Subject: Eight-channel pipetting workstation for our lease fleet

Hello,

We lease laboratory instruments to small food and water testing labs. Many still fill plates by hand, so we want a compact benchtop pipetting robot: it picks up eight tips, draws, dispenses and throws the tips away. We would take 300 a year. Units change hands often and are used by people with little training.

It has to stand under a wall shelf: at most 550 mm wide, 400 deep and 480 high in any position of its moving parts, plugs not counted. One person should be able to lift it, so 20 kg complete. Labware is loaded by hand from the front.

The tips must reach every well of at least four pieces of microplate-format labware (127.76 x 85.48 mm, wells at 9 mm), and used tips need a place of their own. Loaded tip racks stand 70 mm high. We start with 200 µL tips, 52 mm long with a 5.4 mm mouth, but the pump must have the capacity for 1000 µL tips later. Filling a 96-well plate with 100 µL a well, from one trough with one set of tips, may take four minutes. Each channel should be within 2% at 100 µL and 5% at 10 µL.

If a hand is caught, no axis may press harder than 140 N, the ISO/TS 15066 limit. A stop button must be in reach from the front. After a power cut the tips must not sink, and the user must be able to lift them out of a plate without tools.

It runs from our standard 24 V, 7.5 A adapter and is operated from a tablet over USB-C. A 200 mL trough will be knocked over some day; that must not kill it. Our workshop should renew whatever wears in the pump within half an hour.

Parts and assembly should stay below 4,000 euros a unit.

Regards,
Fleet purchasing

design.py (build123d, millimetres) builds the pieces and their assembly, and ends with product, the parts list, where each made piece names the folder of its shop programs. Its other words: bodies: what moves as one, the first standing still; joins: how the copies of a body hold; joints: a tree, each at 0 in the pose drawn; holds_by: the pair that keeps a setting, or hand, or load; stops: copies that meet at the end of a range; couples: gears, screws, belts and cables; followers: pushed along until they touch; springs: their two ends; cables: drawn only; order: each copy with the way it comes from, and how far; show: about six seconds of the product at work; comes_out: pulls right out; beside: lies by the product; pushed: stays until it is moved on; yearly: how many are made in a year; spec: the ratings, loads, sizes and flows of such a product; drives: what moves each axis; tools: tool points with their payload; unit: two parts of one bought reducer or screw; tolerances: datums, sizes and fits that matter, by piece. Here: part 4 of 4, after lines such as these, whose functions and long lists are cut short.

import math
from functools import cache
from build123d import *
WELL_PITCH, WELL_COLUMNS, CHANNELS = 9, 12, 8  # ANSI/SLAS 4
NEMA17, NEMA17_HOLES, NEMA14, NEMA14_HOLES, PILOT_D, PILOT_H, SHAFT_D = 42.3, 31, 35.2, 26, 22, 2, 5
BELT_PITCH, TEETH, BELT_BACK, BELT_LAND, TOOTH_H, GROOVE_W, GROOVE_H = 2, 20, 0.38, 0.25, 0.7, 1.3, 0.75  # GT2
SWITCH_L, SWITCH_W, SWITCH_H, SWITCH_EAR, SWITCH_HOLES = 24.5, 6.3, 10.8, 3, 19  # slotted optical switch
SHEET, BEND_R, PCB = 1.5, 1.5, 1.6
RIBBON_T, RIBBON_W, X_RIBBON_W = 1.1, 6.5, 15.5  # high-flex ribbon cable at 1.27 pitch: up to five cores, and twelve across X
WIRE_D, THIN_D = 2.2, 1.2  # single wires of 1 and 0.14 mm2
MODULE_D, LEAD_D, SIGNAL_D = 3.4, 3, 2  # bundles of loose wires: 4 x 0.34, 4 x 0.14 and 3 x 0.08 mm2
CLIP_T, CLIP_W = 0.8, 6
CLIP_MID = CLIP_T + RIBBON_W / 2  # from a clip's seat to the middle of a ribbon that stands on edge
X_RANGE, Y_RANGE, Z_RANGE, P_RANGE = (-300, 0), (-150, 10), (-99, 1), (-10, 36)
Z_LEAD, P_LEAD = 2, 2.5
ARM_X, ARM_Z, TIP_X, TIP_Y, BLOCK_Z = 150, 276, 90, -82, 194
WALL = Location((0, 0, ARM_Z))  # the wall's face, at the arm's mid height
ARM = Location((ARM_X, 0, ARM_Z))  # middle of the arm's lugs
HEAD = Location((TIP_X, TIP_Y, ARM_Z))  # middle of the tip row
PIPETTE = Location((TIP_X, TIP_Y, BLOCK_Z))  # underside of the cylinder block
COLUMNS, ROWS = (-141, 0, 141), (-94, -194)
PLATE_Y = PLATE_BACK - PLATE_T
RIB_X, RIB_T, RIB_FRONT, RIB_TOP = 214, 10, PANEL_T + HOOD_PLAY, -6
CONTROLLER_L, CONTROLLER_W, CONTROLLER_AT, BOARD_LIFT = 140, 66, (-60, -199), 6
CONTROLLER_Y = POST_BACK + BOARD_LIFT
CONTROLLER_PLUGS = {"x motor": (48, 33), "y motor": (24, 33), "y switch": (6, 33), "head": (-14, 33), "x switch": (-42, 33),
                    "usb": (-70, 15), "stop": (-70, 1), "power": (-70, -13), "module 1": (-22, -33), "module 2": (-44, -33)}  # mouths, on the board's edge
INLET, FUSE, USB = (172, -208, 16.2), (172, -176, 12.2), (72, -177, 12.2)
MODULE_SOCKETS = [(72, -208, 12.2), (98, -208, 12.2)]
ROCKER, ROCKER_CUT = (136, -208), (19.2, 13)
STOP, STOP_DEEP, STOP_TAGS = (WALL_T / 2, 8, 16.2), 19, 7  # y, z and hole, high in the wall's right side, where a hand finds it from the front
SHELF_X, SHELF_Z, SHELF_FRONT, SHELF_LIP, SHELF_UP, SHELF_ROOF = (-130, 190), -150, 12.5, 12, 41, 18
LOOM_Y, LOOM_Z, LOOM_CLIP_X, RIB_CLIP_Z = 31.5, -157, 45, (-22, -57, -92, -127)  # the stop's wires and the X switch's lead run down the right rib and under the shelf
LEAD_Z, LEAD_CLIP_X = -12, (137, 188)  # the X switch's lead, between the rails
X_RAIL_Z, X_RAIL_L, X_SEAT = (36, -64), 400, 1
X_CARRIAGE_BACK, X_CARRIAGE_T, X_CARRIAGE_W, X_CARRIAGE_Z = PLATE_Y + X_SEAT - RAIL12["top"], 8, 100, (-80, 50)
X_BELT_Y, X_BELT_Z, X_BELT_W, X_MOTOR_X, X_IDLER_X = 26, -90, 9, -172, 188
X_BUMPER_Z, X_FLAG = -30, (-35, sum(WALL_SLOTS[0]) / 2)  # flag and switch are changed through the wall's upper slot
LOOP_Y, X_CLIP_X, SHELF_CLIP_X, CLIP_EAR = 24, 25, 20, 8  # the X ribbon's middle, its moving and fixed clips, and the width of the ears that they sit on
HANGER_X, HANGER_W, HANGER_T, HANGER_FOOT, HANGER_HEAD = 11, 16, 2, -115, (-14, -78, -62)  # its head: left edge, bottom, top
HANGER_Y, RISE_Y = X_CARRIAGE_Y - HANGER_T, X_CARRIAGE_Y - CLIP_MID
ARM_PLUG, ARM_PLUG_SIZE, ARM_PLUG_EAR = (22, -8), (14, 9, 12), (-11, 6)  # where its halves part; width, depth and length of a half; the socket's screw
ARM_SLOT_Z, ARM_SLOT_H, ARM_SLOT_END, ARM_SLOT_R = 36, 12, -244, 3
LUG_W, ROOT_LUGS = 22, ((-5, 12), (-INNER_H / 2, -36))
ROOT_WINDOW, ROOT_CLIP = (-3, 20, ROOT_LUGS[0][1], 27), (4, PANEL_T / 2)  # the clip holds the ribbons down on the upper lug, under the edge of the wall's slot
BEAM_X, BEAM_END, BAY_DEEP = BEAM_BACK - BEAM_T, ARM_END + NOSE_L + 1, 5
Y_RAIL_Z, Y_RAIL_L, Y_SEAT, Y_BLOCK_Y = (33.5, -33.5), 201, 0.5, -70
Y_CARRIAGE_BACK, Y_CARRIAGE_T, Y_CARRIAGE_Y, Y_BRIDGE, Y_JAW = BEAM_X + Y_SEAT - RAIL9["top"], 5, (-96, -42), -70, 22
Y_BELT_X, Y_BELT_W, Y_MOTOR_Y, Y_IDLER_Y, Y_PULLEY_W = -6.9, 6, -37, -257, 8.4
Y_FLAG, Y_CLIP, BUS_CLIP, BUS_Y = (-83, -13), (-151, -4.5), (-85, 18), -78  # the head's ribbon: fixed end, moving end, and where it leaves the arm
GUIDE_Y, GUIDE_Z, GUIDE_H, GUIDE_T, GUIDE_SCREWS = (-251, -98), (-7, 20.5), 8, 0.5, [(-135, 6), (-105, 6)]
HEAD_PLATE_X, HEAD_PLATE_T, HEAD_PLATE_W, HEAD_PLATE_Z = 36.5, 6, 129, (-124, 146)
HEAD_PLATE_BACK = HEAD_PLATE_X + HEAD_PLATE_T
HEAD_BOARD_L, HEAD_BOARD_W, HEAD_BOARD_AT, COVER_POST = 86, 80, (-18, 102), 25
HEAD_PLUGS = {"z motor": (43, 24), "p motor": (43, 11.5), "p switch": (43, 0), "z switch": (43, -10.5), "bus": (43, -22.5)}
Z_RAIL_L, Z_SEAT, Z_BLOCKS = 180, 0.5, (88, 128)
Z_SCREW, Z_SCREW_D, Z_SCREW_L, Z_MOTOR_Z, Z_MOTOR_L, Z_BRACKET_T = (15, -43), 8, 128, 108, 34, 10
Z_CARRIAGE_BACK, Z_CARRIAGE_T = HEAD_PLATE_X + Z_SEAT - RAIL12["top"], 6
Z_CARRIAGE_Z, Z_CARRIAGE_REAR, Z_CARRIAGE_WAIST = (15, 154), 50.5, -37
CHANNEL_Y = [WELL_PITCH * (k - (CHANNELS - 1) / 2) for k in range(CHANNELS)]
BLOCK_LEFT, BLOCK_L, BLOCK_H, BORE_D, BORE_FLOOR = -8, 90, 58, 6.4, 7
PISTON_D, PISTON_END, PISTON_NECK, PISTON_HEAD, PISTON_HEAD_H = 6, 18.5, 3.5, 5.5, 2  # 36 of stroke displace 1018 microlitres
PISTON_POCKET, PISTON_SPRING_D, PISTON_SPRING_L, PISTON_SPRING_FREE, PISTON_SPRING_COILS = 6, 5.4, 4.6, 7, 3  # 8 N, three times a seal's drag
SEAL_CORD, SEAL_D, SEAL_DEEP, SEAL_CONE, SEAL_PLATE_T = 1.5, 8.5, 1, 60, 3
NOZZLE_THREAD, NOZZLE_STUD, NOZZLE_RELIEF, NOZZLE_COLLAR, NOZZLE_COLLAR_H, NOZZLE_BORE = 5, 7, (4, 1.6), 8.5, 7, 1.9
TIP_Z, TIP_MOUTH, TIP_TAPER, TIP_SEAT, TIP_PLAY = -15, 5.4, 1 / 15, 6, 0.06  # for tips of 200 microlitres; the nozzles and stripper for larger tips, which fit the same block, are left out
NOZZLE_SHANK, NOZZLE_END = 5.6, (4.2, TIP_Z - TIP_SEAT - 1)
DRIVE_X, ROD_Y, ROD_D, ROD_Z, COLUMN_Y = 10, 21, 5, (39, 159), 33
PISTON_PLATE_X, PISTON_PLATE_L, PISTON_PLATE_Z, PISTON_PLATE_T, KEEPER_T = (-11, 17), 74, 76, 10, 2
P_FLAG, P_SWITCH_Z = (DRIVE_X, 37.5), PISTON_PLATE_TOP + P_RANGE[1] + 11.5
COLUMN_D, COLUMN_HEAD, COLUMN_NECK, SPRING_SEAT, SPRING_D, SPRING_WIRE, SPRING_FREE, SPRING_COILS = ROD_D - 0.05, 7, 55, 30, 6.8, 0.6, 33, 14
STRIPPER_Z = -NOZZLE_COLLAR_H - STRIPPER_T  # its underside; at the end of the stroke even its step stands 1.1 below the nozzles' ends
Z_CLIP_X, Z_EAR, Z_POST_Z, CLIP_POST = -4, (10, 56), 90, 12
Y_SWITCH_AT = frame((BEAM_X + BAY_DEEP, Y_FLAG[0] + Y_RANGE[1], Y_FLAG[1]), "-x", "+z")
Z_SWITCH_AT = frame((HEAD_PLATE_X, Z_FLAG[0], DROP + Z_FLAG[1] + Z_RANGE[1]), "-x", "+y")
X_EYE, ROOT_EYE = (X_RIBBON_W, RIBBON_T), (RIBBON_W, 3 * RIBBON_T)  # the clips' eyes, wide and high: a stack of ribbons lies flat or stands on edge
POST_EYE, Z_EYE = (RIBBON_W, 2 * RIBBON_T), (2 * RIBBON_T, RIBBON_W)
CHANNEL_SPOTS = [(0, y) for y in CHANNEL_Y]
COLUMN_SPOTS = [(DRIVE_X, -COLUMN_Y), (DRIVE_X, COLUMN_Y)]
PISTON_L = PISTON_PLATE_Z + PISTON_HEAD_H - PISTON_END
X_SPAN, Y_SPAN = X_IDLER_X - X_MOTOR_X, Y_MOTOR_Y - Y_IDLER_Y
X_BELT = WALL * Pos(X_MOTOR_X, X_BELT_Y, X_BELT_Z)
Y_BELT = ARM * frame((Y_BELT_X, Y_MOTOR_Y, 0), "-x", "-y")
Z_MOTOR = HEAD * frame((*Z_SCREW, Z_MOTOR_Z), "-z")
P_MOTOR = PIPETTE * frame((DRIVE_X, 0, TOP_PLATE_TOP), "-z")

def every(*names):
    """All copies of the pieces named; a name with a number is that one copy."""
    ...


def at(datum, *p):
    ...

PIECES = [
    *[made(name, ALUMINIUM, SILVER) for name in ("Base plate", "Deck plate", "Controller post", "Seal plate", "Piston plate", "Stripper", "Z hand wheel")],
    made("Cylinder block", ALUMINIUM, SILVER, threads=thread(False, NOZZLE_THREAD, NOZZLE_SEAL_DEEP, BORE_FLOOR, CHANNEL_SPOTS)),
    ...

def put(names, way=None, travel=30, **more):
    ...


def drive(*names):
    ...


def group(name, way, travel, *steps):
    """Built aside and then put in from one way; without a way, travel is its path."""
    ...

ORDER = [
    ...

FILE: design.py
    *group("wall hood", "+z", 330, put("Wall panel"), put("Wall rim", "+y"), put(["Stop button", "Stop button head"], "+x", 40), put("Stop button nut", "-x", 40)),
    *group("arm", "-y", 40,
           put("Arm beam"), put("Beam dowel", "+y"), put("Y rail", "-x"), *drive("Y rail screw"), put("Y home switch", "-x"), *drive("Y switch screw"),
           put("Y block", "+y", 90), put("Y bumper", "-x"), put("Ribbon guide", "-x"), *drive("Guide screw"), put("Y clip", "-x"), *drive("Y clip screw"),
           *group("root", "+y", 60, put("Arm root"), put("Cover dowel", "-y"), put("Root dowel", "+y"), put("Y motor bracket", "-y"), *drive("Y bracket screw"),
                  put("Root clip", "+z"), *drive("Root clip screw")), *drive("Beam screw"),
           put(["Y motor", "Y motor stator", "Y motor shaft", "Y pulley"], "+x", 45), *drive("Y motor screw"),
           *group("y slide", "-x", 40, put("Y carriage"), put("Head dowel", "-x"), put("Bus clip", "+x"), *drive("Bus clip screw")),
           *drive("Y block screw"), put("Y flag", "-x"), *drive("Y flag screw"),
           put("Y idler post", "-x"), put("Y idler shim-1", "-x"), put("Y idler", "-x"), put("Y idler shim-2", "-x"), put("Y idler pin", "-x"),
           put("Y belt", in_place="wound"), put("Y belt clamp", "-x"), *drive("Y clamp screw")),
    *drive("Root screw"),
    *group("head frame", "-x", 60,
           put("Head plate"), put("Z rail", "-x"), *drive("Z rail screw"), put("Z home switch", "-x"), *drive("Z switch screw"),
           put("Clip post", "-x"), put("Post clip", "-x"), *drive("Post clip screw")),
    *drive("Lug screw"), put("Head clip", "+x"), *drive("Head clip screw"), put("Z block-1", "-z", 160), put("Z block-2", "+z", 130), put("Z bumper-1", "-x"),
    *group("z slide", "-x", 40, put("Z carriage"), put("P home switch", "-x"), *drive("P switch screw"), put("P bumper", "-x")), *drive("Z block screw"),
    put("Z flag", "-x"), *drive("Z flag screw"),
    *group("piston drive", "-x", 60,
           put(["P motor", "P motor stator", "P lead screw", "P nut"]), put("Top plate", "-z", 100), *drive("P motor screw"), put("Z clip", "+y"), *drive("Z clip screw"),
           *group("piston set", "-z", 70, put("Piston plate"), put("Ball bush", "+z"), put("P flag", "+z"), *drive("P flag screw"), put("Piston spring", "-z", 10),
                  *group("pistons in their comb", "-z", 10, put("Piston keeper"), put("Piston", "+x", 15)), *drive("Keeper screw")),
           *drive("P nut screw")),
    *drive("Top plate screw"), put("Z bumper-2", "-x"),
    *group("cylinders", None, [[0, 0, -102], [0, -130, 0]],
           put("Cylinder block"), put("Nozzle seal", "-z", 10), *[put(nozzle, "-z") for nozzle in every("Nozzle")],
           *[put(seal, "+z", 10) for seal in every("Piston seal")], put("Seal plate", "+z"), *drive("Seal plate screw"),
           put("Ejector spring", "+z"), put("Ejector column", "+z", 70), put("Stripper", "-z"), *drive("Stripper screw"), put("Tip seal", "-z", 10), put("Guide rod", "+z")),
    *drive("Cylinder block screw"),
    *group("z drive", "+z", 150, put(["Z motor", "Z motor stator", "Z lead screw", "Z nut"]), put("Z motor bracket", "-z", 140), *drive("Z motor screw"),
           put("Z hand wheel", "+z"), put("Z set screw", "+y", 12)),
    *drive("Z bracket screw", "Z nut screw"),
    put("Board standoff", "+x"), put("Head board", "+x"), put("Cover standoff", "+x"),
    *group("head hood", "+z", 290, put("Head cover"), put("Head cap", "+z", 110)), *drive("Head cover screw"),
    *group("arm sleeve", "-y", 280, put("Arm cover"), put("Cover fork", "+y"), put("Arm nose", "-y")), *drive("Arm cover screw"), put("Arm side", "+x"), *drive("Arm side screw"),
    put("Controller", "+y", 50), *drive("Controller screw"),
    *group("rear panel", "+y", 40,
           put("Rear cover"), put(["Power inlet", "Module socket", "USB socket", "Fuse holder"], "-y"), put(["Inlet nut", "Socket nut"], "+y"),
           put("Power switch", "+y")),
    *drive("Rear cover screw"),
    put("Deck plate", "+z", 20), *drive("Deck screw"), put("Nest spring", "+z", 10), *drive("Nest screw"),
    *group("waste bin", "+z", 10, put("Bin floor"), put("Bin foot", "-z"), put("Bin end", "+z", 70), put("Bin side", "+z", 70)),
    *group("waste lid", None, [[0, 0, 5], [150, 0, 0]], put("Lid top"), put("Lid back", "-z"), put(["Lid cheek", "Lid rear cheek"], "+z", 80)),
    put(["Tip rack", "Trough", "Microplate"], "+z", 20), put("Racked tips", "+z", 50), put("Samples", "+z", 30), put("Tip", "-z", 10),
    put(["Tablet", "Tablet screen", "Kickstand", "Keyboard"], "+z"),
]


def lead(body, datum, radius, *points):
    """A cable's way on one body: straight runs between the points, with the corners bent round."""
    points = [Vector(at(datum, *p)) for p in points]
    ways = [(b - a).normalized() for a, b in zip(points, points[1:])]
    stations = [(points[0], ways[0])]
    for corner, before, after in zip(points[1:], ways, ways[1:]):
        reach = radius * math.tan(math.radians(before.get_angle(after)) / 2)
        stations += [(corner - before * reach, before), (corner + after * reach, after)]
    stations.append((points[-1], ways[-1]))
    kept = [s for k, s in enumerate(stations) if not k or (s[0] - stations[k - 1][0]).length > 0.3]
    return [[body, [round(c, 2) for c in p], [round(c, 3) for c in way]] for p, way in kept]


def cable(d, finish, *parts):
    return {"d": d, "finish": finish, "through": [station for part in parts for station in part]}


PLUG_H, CONTACT = PCB + 3, 5  # the plugs' contacts: above a board's underside, and in from its edge
FOLD_R = 3 * RIBBON_T


def plug(name, side=0):
    """The contacts of one of the controller's plugs, seen from the wall's datum."""
    x, y = [c - math.copysign(CONTACT, c) * (abs(c) == size / 2) for c, size in zip(CONTROLLER_PLUGS[name], (CONTROLLER_L, CONTROLLER_W))]
    return CONTROLLER_AT[0] - x, CONTROLLER_Y + PLUG_H, CONTROLLER_AT[1] + y + side


def from_panel(tag, depth, name, side, *between):
    """From a tag on the rear panel forward, then left into a plug on the controller's right edge."""
    x, y, z = plug(name, side)
    return lead("frame", WALL, 7, tag, (tag[0], depth, tag[2]), *between, (x + 35, depth, z), (x + 19, y, z), (x - CONTACT, y, z))


def to_module_socket(name, socket, depth):
    x, y, z = plug(name)
    return lead("frame", WALL, 3 * MODULE_D, (socket[0], 38, socket[1]), (socket[0], depth, socket[1]), (socket[0], depth, z - 12 - CONTACT), (x + 30, depth, z - 12 - CONTACT), (x, y, z - 12 - CONTACT), (x, y, z))


def across_x(name, strip):
    """A third of the X ribbon: up through the shelf, its clip and the rolling loop, folded under the hanger's foot, and up into the arm's socket. The ribbon is slit only at its ends."""
    (x, y, z), aside, lift = plug(name), strip * X_RIBBON_W / 3, CLIP_T + RIBBON_T / 2
    lane, low, high, web, face, rise = LOOP_Y + aside, SHELF_Z + lift, HANGER_FOOT - lift, HANGER_X - aside, HANGER_Y - lift, ARM_PLUG[0] - strip * RIBBON_T
    return (lead("frame", WALL, FOLD_R, (x, y, z), (x, y, low), (x + 12, lane, low), (SHELF_CLIP_X + CLIP_W / 2, lane, low))
            + lead("arm", ARM, FOLD_R, (X_CLIP_X + CLIP_W / 2, lane, high), (web, lane, high), (web, face, high), (web, face, HANGER_HEAD[2]),
                   (rise, RISE_Y, HANGER_HEAD[2] + 16), (rise, RISE_Y, ARM_PLUG[1] - ARM_PLUG_SIZE[2])))


def into_arm(layer, *onward):
    """From the arm's plug onto the upper lug, through its clip in the wall's slot, and on through the root's window."""
    (x, y), rise, level = ROOT_CLIP, ARM_PLUG[0] + layer * RIBBON_T, ROOT_LUGS[0][1] + CLIP_T + ROOT_EYE[1] / 2 + layer * RIBBON_T
    return lead("arm", ARM, FOLD_R, (rise, RISE_Y, ARM_PLUG[1] + ARM_PLUG_SIZE[2] * 2 / 3), (rise, RISE_Y, level), (x, RISE_Y, level), (x, y - CLIP_W - 1, level), *onward)


def into_head(name, radius, depth, *before):
    """Through the head plate's window into a plug on the head board's rear edge."""
    x, y, z = HEAD_PLATE_BACK + BOARD_LIFT + PLUG_H, HEAD_BOARD_AT[0] + HEAD_PLUGS[name][0] - CONTACT / 2, HEAD_BOARD_AT[1] + HEAD_PLUGS[name][1]
    return lead("head", HEAD, radius, *before[:-1], (*before[-1], z), (x, depth, z), (x, y, z))


def across_z(name, layer, *before):
    """Down through the Z clip, round the hanging loop and up through the post's clip."""
    y, level = Z_EAR[1] + CLIP_MID, HEAD_BOARD_AT[1] + HEAD_PLUGS[name][1]
    down, up = Z_CLIP_X - layer * RIBBON_T, HEAD_PLATE_X - CLIP_POST - CLIP_T - POST_EYE[1] / 2 + layer * RIBBON_T
    return (lead("pipette", PIPETTE, FOLD_R, *before, (down, y, before[-1][2]), (down, y, Z_CARRIAGE_Z[1]))
            + into_head(name, FOLD_R, 42, (up, y, Z_POST_Z - CLIP_W / 2), (up, y, level), (up + 4, 43)))


def head_bus():
    """Along the beam to the Y clip, round the loop to the carriage's clip, out through the arm's upper slot and up the head plate's back."""
    fixed, moving, level = BEAM_X - GUIDE_T - CLIP_MID, Y_CARRIAGE_BACK + CLIP_MID, HEAD_BOARD_AT[1] + HEAD_PLUGS["bus"][1]
    back, y = HEAD_PLATE_BACK + CLIP_T + RIBBON_T / 2, BUS_Y - TIP_Y
    inside = [(x + ARM_X - TIP_X, along - TIP_Y, z) for x, along, z in
              ((moving, BUS_CLIP[0] - CLIP_W / 2, BUS_CLIP[1]), (moving, BUS_Y, BUS_CLIP[1]), (-7, BUS_Y, BUS_CLIP[1]), (-7, BUS_Y, ARM_SLOT_Z))]
    return (into_arm(0, (11, -13, 24), (15.5, -25, 24), (15.5, -60, 24), (fixed, -60, 4), (fixed, -60, Y_CLIP[1]), (fixed, Y_CLIP[0] - CLIP_W / 2, Y_CLIP[1]))
            + into_head("bus", FOLD_R, 38, *inside, (back, y, ARM_SLOT_Z), (back, y, level), (back, 38)))


def down_rib(across, out, level):
    """A wire's place in the eyes of the rib's clips, and from there under the shelf through the clip on the wall plate."""
    x, y, depth = RIB_X - RIB_T / 2 - CLIP_T - THIN_D - out, LOOM_Y + across, PLATE_Y - CLIP_T - THIN_D - out
    return (x, y, RIB_CLIP_Z[0] + 10), (x, y, level), *[(LOOM_CLIP_X + along, depth, level) for along in (20, CLIP_W, -13)]


def from_stop(contact, end):
    """One of the two wires of one of the stop button's two contacts; each is -1 or 1."""
    (x, y, z), across = plug("stop", 2 * contact + end), (end * THIN_D - SIGNAL_D) / 2
    top, *way, last = down_rib(across, contact * THIN_D / 2, LOOM_Z + across)
    tag = (top[0], STOP[0] + end * STOP_TAGS / 2, STOP[1] + contact * STOP_TAGS / 2)
    turn = last[0] - end * THIN_D / 2
    return lead("frame", WALL, 4, tag, top, *way, (turn, *last[1:]), (turn, last[1], z), (x + 14, y, z), (x, y, z))


def from_x_switch():
    """Through two clips on the wall plate to the rib, and on with the stop's wires."""
    (x, y, z), start, depth = plug("x switch"), ARM_X + X_FLAG[0] + SWITCH_W / 2, PLATE_Y - CLIP_T - SIGNAL_D / 2
    top, *way = down_rib(THIN_D, 0, LOOM_Z + THIN_D)
    return lead("frame", WALL, 3 * SIGNAL_D, (start, depth, X_FLAG[1]), (start + 8, depth, X_FLAG[1]), (start + 8, depth, LEAD_Z), (LEAD_CLIP_X[1] + CLIP_W, depth, LEAD_Z), (*top[:2], LEAD_Z),
                *way, (x, y, way[-1][2]), (x, y, z))

CABLES = [
    cable(WIRE_D, "red plastic", lead("frame", WALL, 7, (INLET[0] + 3.7, 37, INLET[1]), (INLET[0] + 3.7, 11, INLET[1]), (FUSE[0], 11, FUSE[1] - 3), (FUSE[0], 22.5, FUSE[1] - 3))),
    cable(WIRE_D, "red plastic", lead("frame", WALL, 7, (FUSE[0], 22.5, FUSE[1] + 3), (FUSE[0], 14, FUSE[1] + 3), (ROCKER[0] + 7, 14, ROCKER[1]), (ROCKER[0] + 7, 30, ROCKER[1]))),
    cable(WIRE_D, "red plastic", from_panel((ROCKER[0], 30, ROCKER[1]), 12, "power", 2)),
    cable(WIRE_D, "black plastic", from_panel((INLET[0] - 3.7, 37, INLET[1]), 9, "power", -2, (INLET[0] - 22, 9, INLET[1] - 8))),
    *[cable(THIN_D, "orange plastic", from_stop(contact, end)) for contact in (-1, 1) for end in (-1, 1)],
    cable(LEAD_D, "black rubber", lead("frame", WALL, 9, (USB[0], 34.5, USB[1]), (USB[0], 24.5, USB[1]), (24, *plug("usb")[1:]), plug("usb"))),
    cable(MODULE_D, "grey rubber", to_module_socket("module 2", MODULE_SOCKETS[0], 26)),
    cable(MODULE_D, "grey rubber", to_module_socket("module 1", MODULE_SOCKETS[1], 19)),
    cable(LEAD_D, "black rubber", lead("frame", WALL, 9, (X_MOTOR_X + NEMA17 / 2, X_BELT_Y, -140), (-141, X_BELT_Y, -140), (-141, X_BELT_Y, -159), (*plug("x motor")[:2], -159), plug("x motor"))),
    cable(SIGNAL_D, "black rubber", from_x_switch()),
    *[cable(RIBBON_T, "black rubber", across_x(name, strip)) for name, strip in (("y motor", 1), ("y switch", -1), ("head", 0))],
    cable(RIBBON_T, "black rubber", into_arm(-1, (17, Y_MOTOR_Y + NEMA17 / 2, 15))),
    cable(RIBBON_T, "black rubber", into_arm(1, (11, -13, 25.3), (14, -21, 25.3), (14, -64.5, 25.3), (14, -64.5, Y_FLAG[1]), (14, Y_SWITCH_AT.position.Y + SWITCH_W / 2, Y_FLAG[1]))),
    cable(RIBBON_T, "black rubber", head_bus()),
    cable(LEAD_D, "black rubber", into_head("z motor", 9, 42, (Z_SCREW[0], Z_SCREW[1] + NEMA17 / 2, 137.5), (Z_SCREW[0], 10, 137.5), (24, 42))),
    cable(SIGNAL_D, "grey rubber", into_head("z switch", 6, 45, (31, 47, Z_SWITCH_AT.position.Z + SWITCH_W / 2), (31, 47))),
    cable(RIBBON_T, "black rubber", across_z("p motor", -0.5, (DRIVE_X, NEMA14 / 2, 191.5), (DRIVE_X, 32, 191.5))),
    cable(RIBBON_T, "black rubber", across_z("p switch", 0.5, (10, 42, P_SWITCH_Z + SWITCH_W / 2), (10, 42, 140), (-1, 42, 144), (-1, P_FLAG[1], 151), (-1, P_FLAG[1], 170))),
]

TIP_PUSH = STRIPPER_Z + P_RANGE[0] - TIP_Z
TIPS = [(f"tip {k + 1}", f"Tip-{k + 1}", f"Tip seal-{k + 1}", y) for k, y in enumerate(CHANNEL_Y)]  # body and joint, tip, its O-ring, place

product = {
    "name": "Compact eight-channel pipetting robot",
    "yearly": 300,
    "pieces": {name: piece for some in PIECES for name, piece in some.items()},
    "bodies": {
        "frame": every("Base plate"),
        "x rotor": every("X motor shaft", "X pulley", "X set screw"),
        "x idler": every("X idler"),
        "arm": every("X carriage", "X block", "X belt clamp", "X flag", "Ribbon hanger", "X clip", "X clip nut", "Hanger clip", "Arm socket", "Arm plug",
                     "Arm root", "Root clip", "Root dowel", "Beam dowel", "Cover dowel", "Arm beam", "Y rail", "Y bumper",
                     "Y home switch", "Ribbon guide", "Y clip", "Y motor bracket", "Y motor", "Y motor stator", "Y belt", "Y idler post", "Y idler shim", "Y idler pin", "Arm cover", "Cover fork", "Arm side", "Arm nose",
                     "X block screw", "X clamp screw", "X flag screw", "X clip screw", "Arm socket screw", "Root screw", "Beam screw", "Y bracket screw", "Y motor screw", "Y rail screw",
                     "Y switch screw", "Guide screw", "Y clip screw", "Arm cover screw", "Arm side screw", "Hanger screw", "Hanger clip screw", "Root clip screw"),
        "y rotor": every("Y motor shaft", "Y pulley"),
        "y idler": every("Y idler"),
        "head": every("Y carriage", "Y block", "Y belt clamp", "Y flag", "Bus clip", "Head dowel", "Head plate", "Head clip", "Z rail", "Z bumper", "Z home switch", "Clip post", "Post clip", "Z motor bracket",
                      "Z motor", "Z motor stator", "Board standoff", "Head board", "Cover standoff", "Head cover", "Head cap", "Y block screw", "Y clamp screw", "Y flag screw", "Bus clip screw",
                      "Lug screw", "Head clip screw", "Z rail screw", "Z bracket screw", "Z motor screw", "Z switch screw", "Post clip screw", "Head cover screw"),
        "z screw": every("Z lead screw", "Z hand wheel", "Z set screw"),
        "pipette": every("Z carriage", "Z block", "Z flag", "P home switch", "P bumper", "Top plate", "Z clip", "Z nut", "P motor", "P motor stator", "Cylinder block", "Piston seal",
                         "Seal plate", "Nozzle seal", "Nozzle", "Tip seal", "Guide rod", "Ejector spring", "Z block screw", "Cylinder block screw", "Seal plate screw", "Top plate screw",
                         "P motor screw", "Z nut screw", "P switch screw", "Z flag screw", "Z clip screw"),
        "p screw": every("P lead screw"),
        "pistons": every("Piston plate", "Ball bush", "P nut", "P flag", "Piston", "Piston spring", "Piston keeper", "P nut screw", "Keeper screw", "P flag screw"),
        "ejector": every("Stripper", "Ejector column", "Stripper screw"),
        **{name: [tip] for name, tip, *_ in TIPS},
    },
    "joins": [
        *[[pin, host, "press"] for name, host in (("Deck dowel", "Base plate-1"), ("Wall dowel", "Wall plate-1"), ("Root dowel", "Arm root-1"), ("Beam dowel", "Arm beam-1"),
                                                  ("Cover dowel", "Arm root-1"), ("Head dowel", "Y carriage-1"), ("Guide rod", "Cylinder block-1"))
          for pin in every(name)],
        *[[bush, "Piston plate-1", "glue"] for bush in every("Ball bush")],  # retaining compound; a press fit would pinch the balls
        # TIG: the wall's hood is stitched from inside in a jig, 20 in every 100, and the fork is tacked; nose and cap are welded from outside and ground flush
        ["Wall rim-1", "Wall panel-1", "weld"], ["Cover fork-1", "Arm cover-1", "weld"], ["Arm nose-1", "Arm cover-1", "weld"], ["Head cap-1", "Head cover-1", "weld"],
        ["Power switch-1", "Rear cover-1", "snap"],
        # the waste box is solvent bonded
        *[[part, "Bin floor-1", "glue"] for part in every("Bin foot", "Bin side", "Bin end")], *[[side, end, "glue"] for side in every("Bin side") for end in every("Bin end")],
        *[[part, "Lid top-1", "glue"] for part in every("Lid cheek", "Lid rear cheek", "Lid back")], *[[cheek, "Lid back-1", "glue"] for cheek in every("Lid cheek", "Lid rear cheek")],
        *[[part, "Base plate-1", "rests"] for part in every("Tip rack", "Trough", "Microplate", "Bin foot")], *[[part, "Deck plate-1", "rests"] for part in every("Lid rear cheek", "Lid back")],
        ["Lid cheek-1", "Bin foot-2", "rests"], *[[tips, rack, "rests"] for tips, rack in zip(every("Racked tips"), every("Tip rack"))], ["Samples-1", "Microplate-1", "rests"],
    ],
    "joints": [
        {"name": "x", "type": "slide", "on": "frame", "moves": "arm", "at": at(ARM, 0, X_CARRIAGE_BACK, X_RAIL_Z[0]), "axis": [1, 0, 0], "range": X_RANGE},
        {"name": "y", "type": "slide", "on": "arm", "moves": "head", "at": at(ARM, Y_CARRIAGE_BACK, Y_BLOCK_Y, Y_RAIL_Z[0]), "axis": [0, 1, 0], "range": Y_RANGE},
        {"name": "z", "type": "slide", "on": "head", "moves": "pipette", "at": at(PIPETTE, Z_CARRIAGE_BACK, 0, Z_BLOCKS[0]), "axis": [0, 0, 1], "range": Z_RANGE},
        {"name": "p", "type": "slide", "on": "pipette", "moves": "pistons", "at": at(PIPETTE, DRIVE_X, 0, PISTON_PLATE_Z), "axis": [0, 0, 1], "range": P_RANGE},
        {"name": "eject", "type": "slide", "on": "pipette", "moves": "ejector", "at": at(PIPETTE, DRIVE_X, 0, 0), "axis": [0, 0, 1], "range": [P_RANGE[0], 0]},
        *[{"name": name, "type": "slide", "on": "pipette", "moves": name, "at": at(PIPETTE, 0, y, TIP_Z), "axis": [0, 0, 1], "range": [TIP_PUSH, 0],
           "comes_out": True, "holds_by": [tip, seal]} for name, tip, seal, y in TIPS],
        {"name": "x rotor", "type": "hinge", "on": "frame", "moves": "x rotor", "at": at(X_BELT, 0, 0, 0), "axis": [0, 0, 1]},
        {"name": "x idler", "type": "hinge", "on": "frame", "moves": "x idler", "at": at(X_BELT, X_SPAN, 0, 0), "axis": [0, 0, 1]},
        {"name": "y rotor", "type": "hinge", "on": "arm", "moves": "y rotor", "at": at(Y_BELT, 0, 0, 0), "axis": [-1, 0, 0]},
        {"name": "y idler", "type": "hinge", "on": "arm", "moves": "y idler", "at": at(Y_BELT, Y_SPAN, 0, 0), "axis": [-1, 0, 0]},
        {"name": "z screw", "type": "hinge", "on": "head", "moves": "z screw", "at": at(Z_MOTOR, 0, 0, 0), "axis": [0, 0, 1]},
        {"name": "p screw", "type": "hinge", "on": "pipette", "moves": "p screw", "at": at(P_MOTOR, 0, 0, 0), "axis": [0, 0, 1]},
    ],
    "couples": [
        {"follows": "x rotor", "drive": "x", "ratio": 360 / (TEETH * BELT_PITCH), "between": ["X pulley-1", "X belt clamp-1"], "belt": "X belt-1"},
        {"follows": "x idler", "drive": "x rotor", "between": ["X idler-1", "X pulley-1"], "belt": "X belt-1"},
        {"follows": "y rotor", "drive": "y", "ratio": -360 / (TEETH * BELT_PITCH), "between": ["Y pulley-1", "Y belt clamp-1"], "belt": "Y belt-1"},
        {"follows": "y idler", "drive": "y rotor", "between": ["Y idler-1", "Y pulley-1"], "belt": "Y belt-1"},
        {"follows": "z screw", "drive": "z", "ratio": -360 / Z_LEAD, "between": ["Z lead screw-1", "Z nut-1"], "unit": True},
        {"follows": "p screw", "drive": "p", "ratio": -360 / P_LEAD, "between": ["P lead screw-1", "P nut-1"], "unit": True},
    ],
    "followers": [{"joint": "eject", "between": ["Ejector column-1", "Piston plate-1"], "toward": 1},
                  *[{"joint": name, "between": [tip, "Stripper-1"], "pushed": True} for name, tip, *_ in TIPS]],
    "stops": [{"joint": "eject", "at": 0, "between": ["Stripper-1", "Nozzle-1"]}],
    "springs": [*[{"copy": spring, "from": ["pipette", at(PIPETTE, *spot, SPRING_SEAT)], "to": ["ejector", at(PIPETTE, *spot, COLUMN_NECK)]}
                  for spring, spot in zip(every("Ejector spring"), COLUMN_SPOTS)],
                *[{"copy": spring, "from": ["pistons", at(PIPETTE, *spot, PISTON_END + PISTON_L)], "to": ["pistons", at(PIPETTE, *spot, PISTON_END + PISTON_L + PISTON_SPRING_L)]}
                  for spring, spot in zip(every("Piston spring"), CHANNEL_SPOTS)]],
    # belts: torque / 6.37 mm of pitch radius, half of it in running; screws: 2 pi x torque x 0.35 / lead, two thirds of it in running
    "drives": [
        {"joint": "x", "by": ["X motor-1", "X motor shaft-1"], "rated": 30, "peak": 55, "speed": 250},
        {"joint": "y", "by": ["Y motor-1", "Y motor shaft-1"], "rated": 13, "peak": 25, "speed": 200},
        {"joint": "z", "by": ["Z motor-1", "Z lead screw-1"], "rated": 63, "peak": 95, "speed": 40},  # its driver's shunts allow 0.4 A, or 0.086 N m; two thirds of that while it creeps into the tips
        {"joint": "p", "by": ["P motor-1", "P lead screw-1"], "rated": 52, "peak": 79, "speed": 25},  # its driver's shunts allow 0.4 A, or 0.09 N m
    ],
    "tools": [{"on": "Nozzle-4", "at": at(PIPETTE, 0, CHANNEL_Y[3], NOZZLE_END[1]), "payload_kg": 0.011}],  # eight tips and 8 g of liquid
    # 24 V, 7.5 A: desktop supply (outside) -> two-pin plug, ordered with the inlet and put loose in the box -> power inlet -> 6.3 A fuse -> power switch -> controller; this 1 mm2 wire and its plugs bear all that the supply gives, and each thinner branch has its own fuse
    # logic rail, 24 V, 0.5 A slow fuse, 4.7 ohm and a diode against a reversed supply: the relay's coil and both boards' converters; it stays on at a stop, so that no position is forgotten
    # stop button (2 NC, four orange wires of 0.14 mm2): one contact breaks the coil of a 12 A relay, the other the gate drive of a MOSFET in series with it; each alone cuts all four drivers and both module sockets
    # a stop latches until the operator starts again; the controller then proves that MOSFET and relay are open, closes the relay without current, and lets the MOSFET raise the rail in 17 ms with 0.6 A
    # motor rail, 24 V, 3 A fuse behind the relay: the X and Y drivers and, through a 1.5 A fuse and the head bus, the Z and P drivers
    # 5 V, 1 A and 3.3 V, 0.3 A: a step-down converter and a regulator on each board, for the logic, the switches and RS-485
    # X motor 1.2 A and Y motor 1 A: the controller's two TMC2226 (2 A rms, 2.8 A peak), on 4 x 0.14 mm2; X and Y home switches: its inputs, on three cores
    # head bus, 5 x 0.14 mm2: motor rail, ground, RS-485 and logic rail from the controller to the head board
    # Z motor and P motor, each held to 0.4 A by its driver's shunts: the head board's two TMC2226, on 4 x 0.14 mm2; Z and P home switches: its inputs; each driver reports a stall, which stops all axes
    # module sockets: 24 V, 2 A each behind a fuse of their own, and RS-485 for a heater or shaker, on 4 x 0.34 mm2; USB socket: to the tablet
    # open-loop steppers have no encoder, brake or fan; the screws lock themselves, so the drivers let Z and P rest at a third of their current, and the cylinders stay cool
    # each lead is a finished harness with keyed plugs; the twelve cores of the X ribbon and the three ribbons of the arm part at its plug, which is reached through the wall's upper slot
    # high-flex ribbons cross each slide in a loop between two clips, at ten times their thickness or more: 210 long on X, 120 on Y and 170 on Z
    "cables": CABLES,
    "order": ORDER,
    "beside": every("Tablet", "Tablet screen", "Kickstand", "Keyboard"),
    "show": [
        {"move": {"x": -TIP_X, "y": ROWS[0] - TIP_Y}, "seconds": 0.7}, {"move": {"z": -85}, "seconds": 0.7}, {"move": {"p": 7}, "seconds": 0.7}, {"move": {"z": 0}, "seconds": 0.6},
        {"move": {"x": -TIP_X - 5.5 * WELL_PITCH, "y": ROWS[1] - TIP_Y}, "seconds": 0.7}, {"move": {"z": -85}, "seconds": 0.6}, {"move": {"p": 0}, "seconds": 0.6}, {"move": {"z": 0}, "seconds": 0.6},
        {"move": {"x": -TIP_X + COLUMNS[0] - 4.5 * WELL_PITCH}, "seconds": 0.7}, {"move": {"x": 0, "y": 0}, "seconds": 1.1},
        {"move": {"z": -40}, "seconds": 0.5}, {"move": {"p": P_RANGE[0], **{name: TIP_PUSH for name, *_ in TIPS}}, "seconds": 0.6}, {"move": {"p": 0}, "seconds": 0.4},
    ],
    "tolerances": {
        **dict.fromkeys(("Base plate", "Wall plate", "Deck plate"), {"general": "ISO 2768-mK"}),
        "Cylinder block": {"general": "ISO 2768-fH", "features": [{"at": [0, y, BLOCK_H - SEAL_DEEP / 2], "d": SEAL_D, "size": "H8", "ra": 0.8} for y in CHANNEL_Y]},
        "Piston": {"general": "ISO 2768-fH", "features": [{"at": [0, 0, PISTON_L / 2], "d": PISTON_D, "size": "h6", "ra": 0.2}]},
        "Nozzle": {"general": "ISO 2768-fH"},
    },
    "spec": {
        "grams": 18000,
        "volts": 24, "watts": 180,
        "flows": [{"of": "air", "bar": 0.1, "in": at(PIPETTE, 0, CHANNEL_Y[0], BORE_FLOOR + 2), "out": at(PIPETTE, 0, CHANNEL_Y[0], NOZZLE_END[1] + 1), "bore": NOZZLE_BORE - 0.5}],
        "loads": [{"on": "Cylinder block-1", "newtons": newtons, "way": [0, 0, 1], "at": at(PIPETTE, 0, 0, 0)} for newtons in (160, 300)],  # the frame bears what the Z motor would give at its full current and an efficiency of 0.35, running and stalled
    },
}
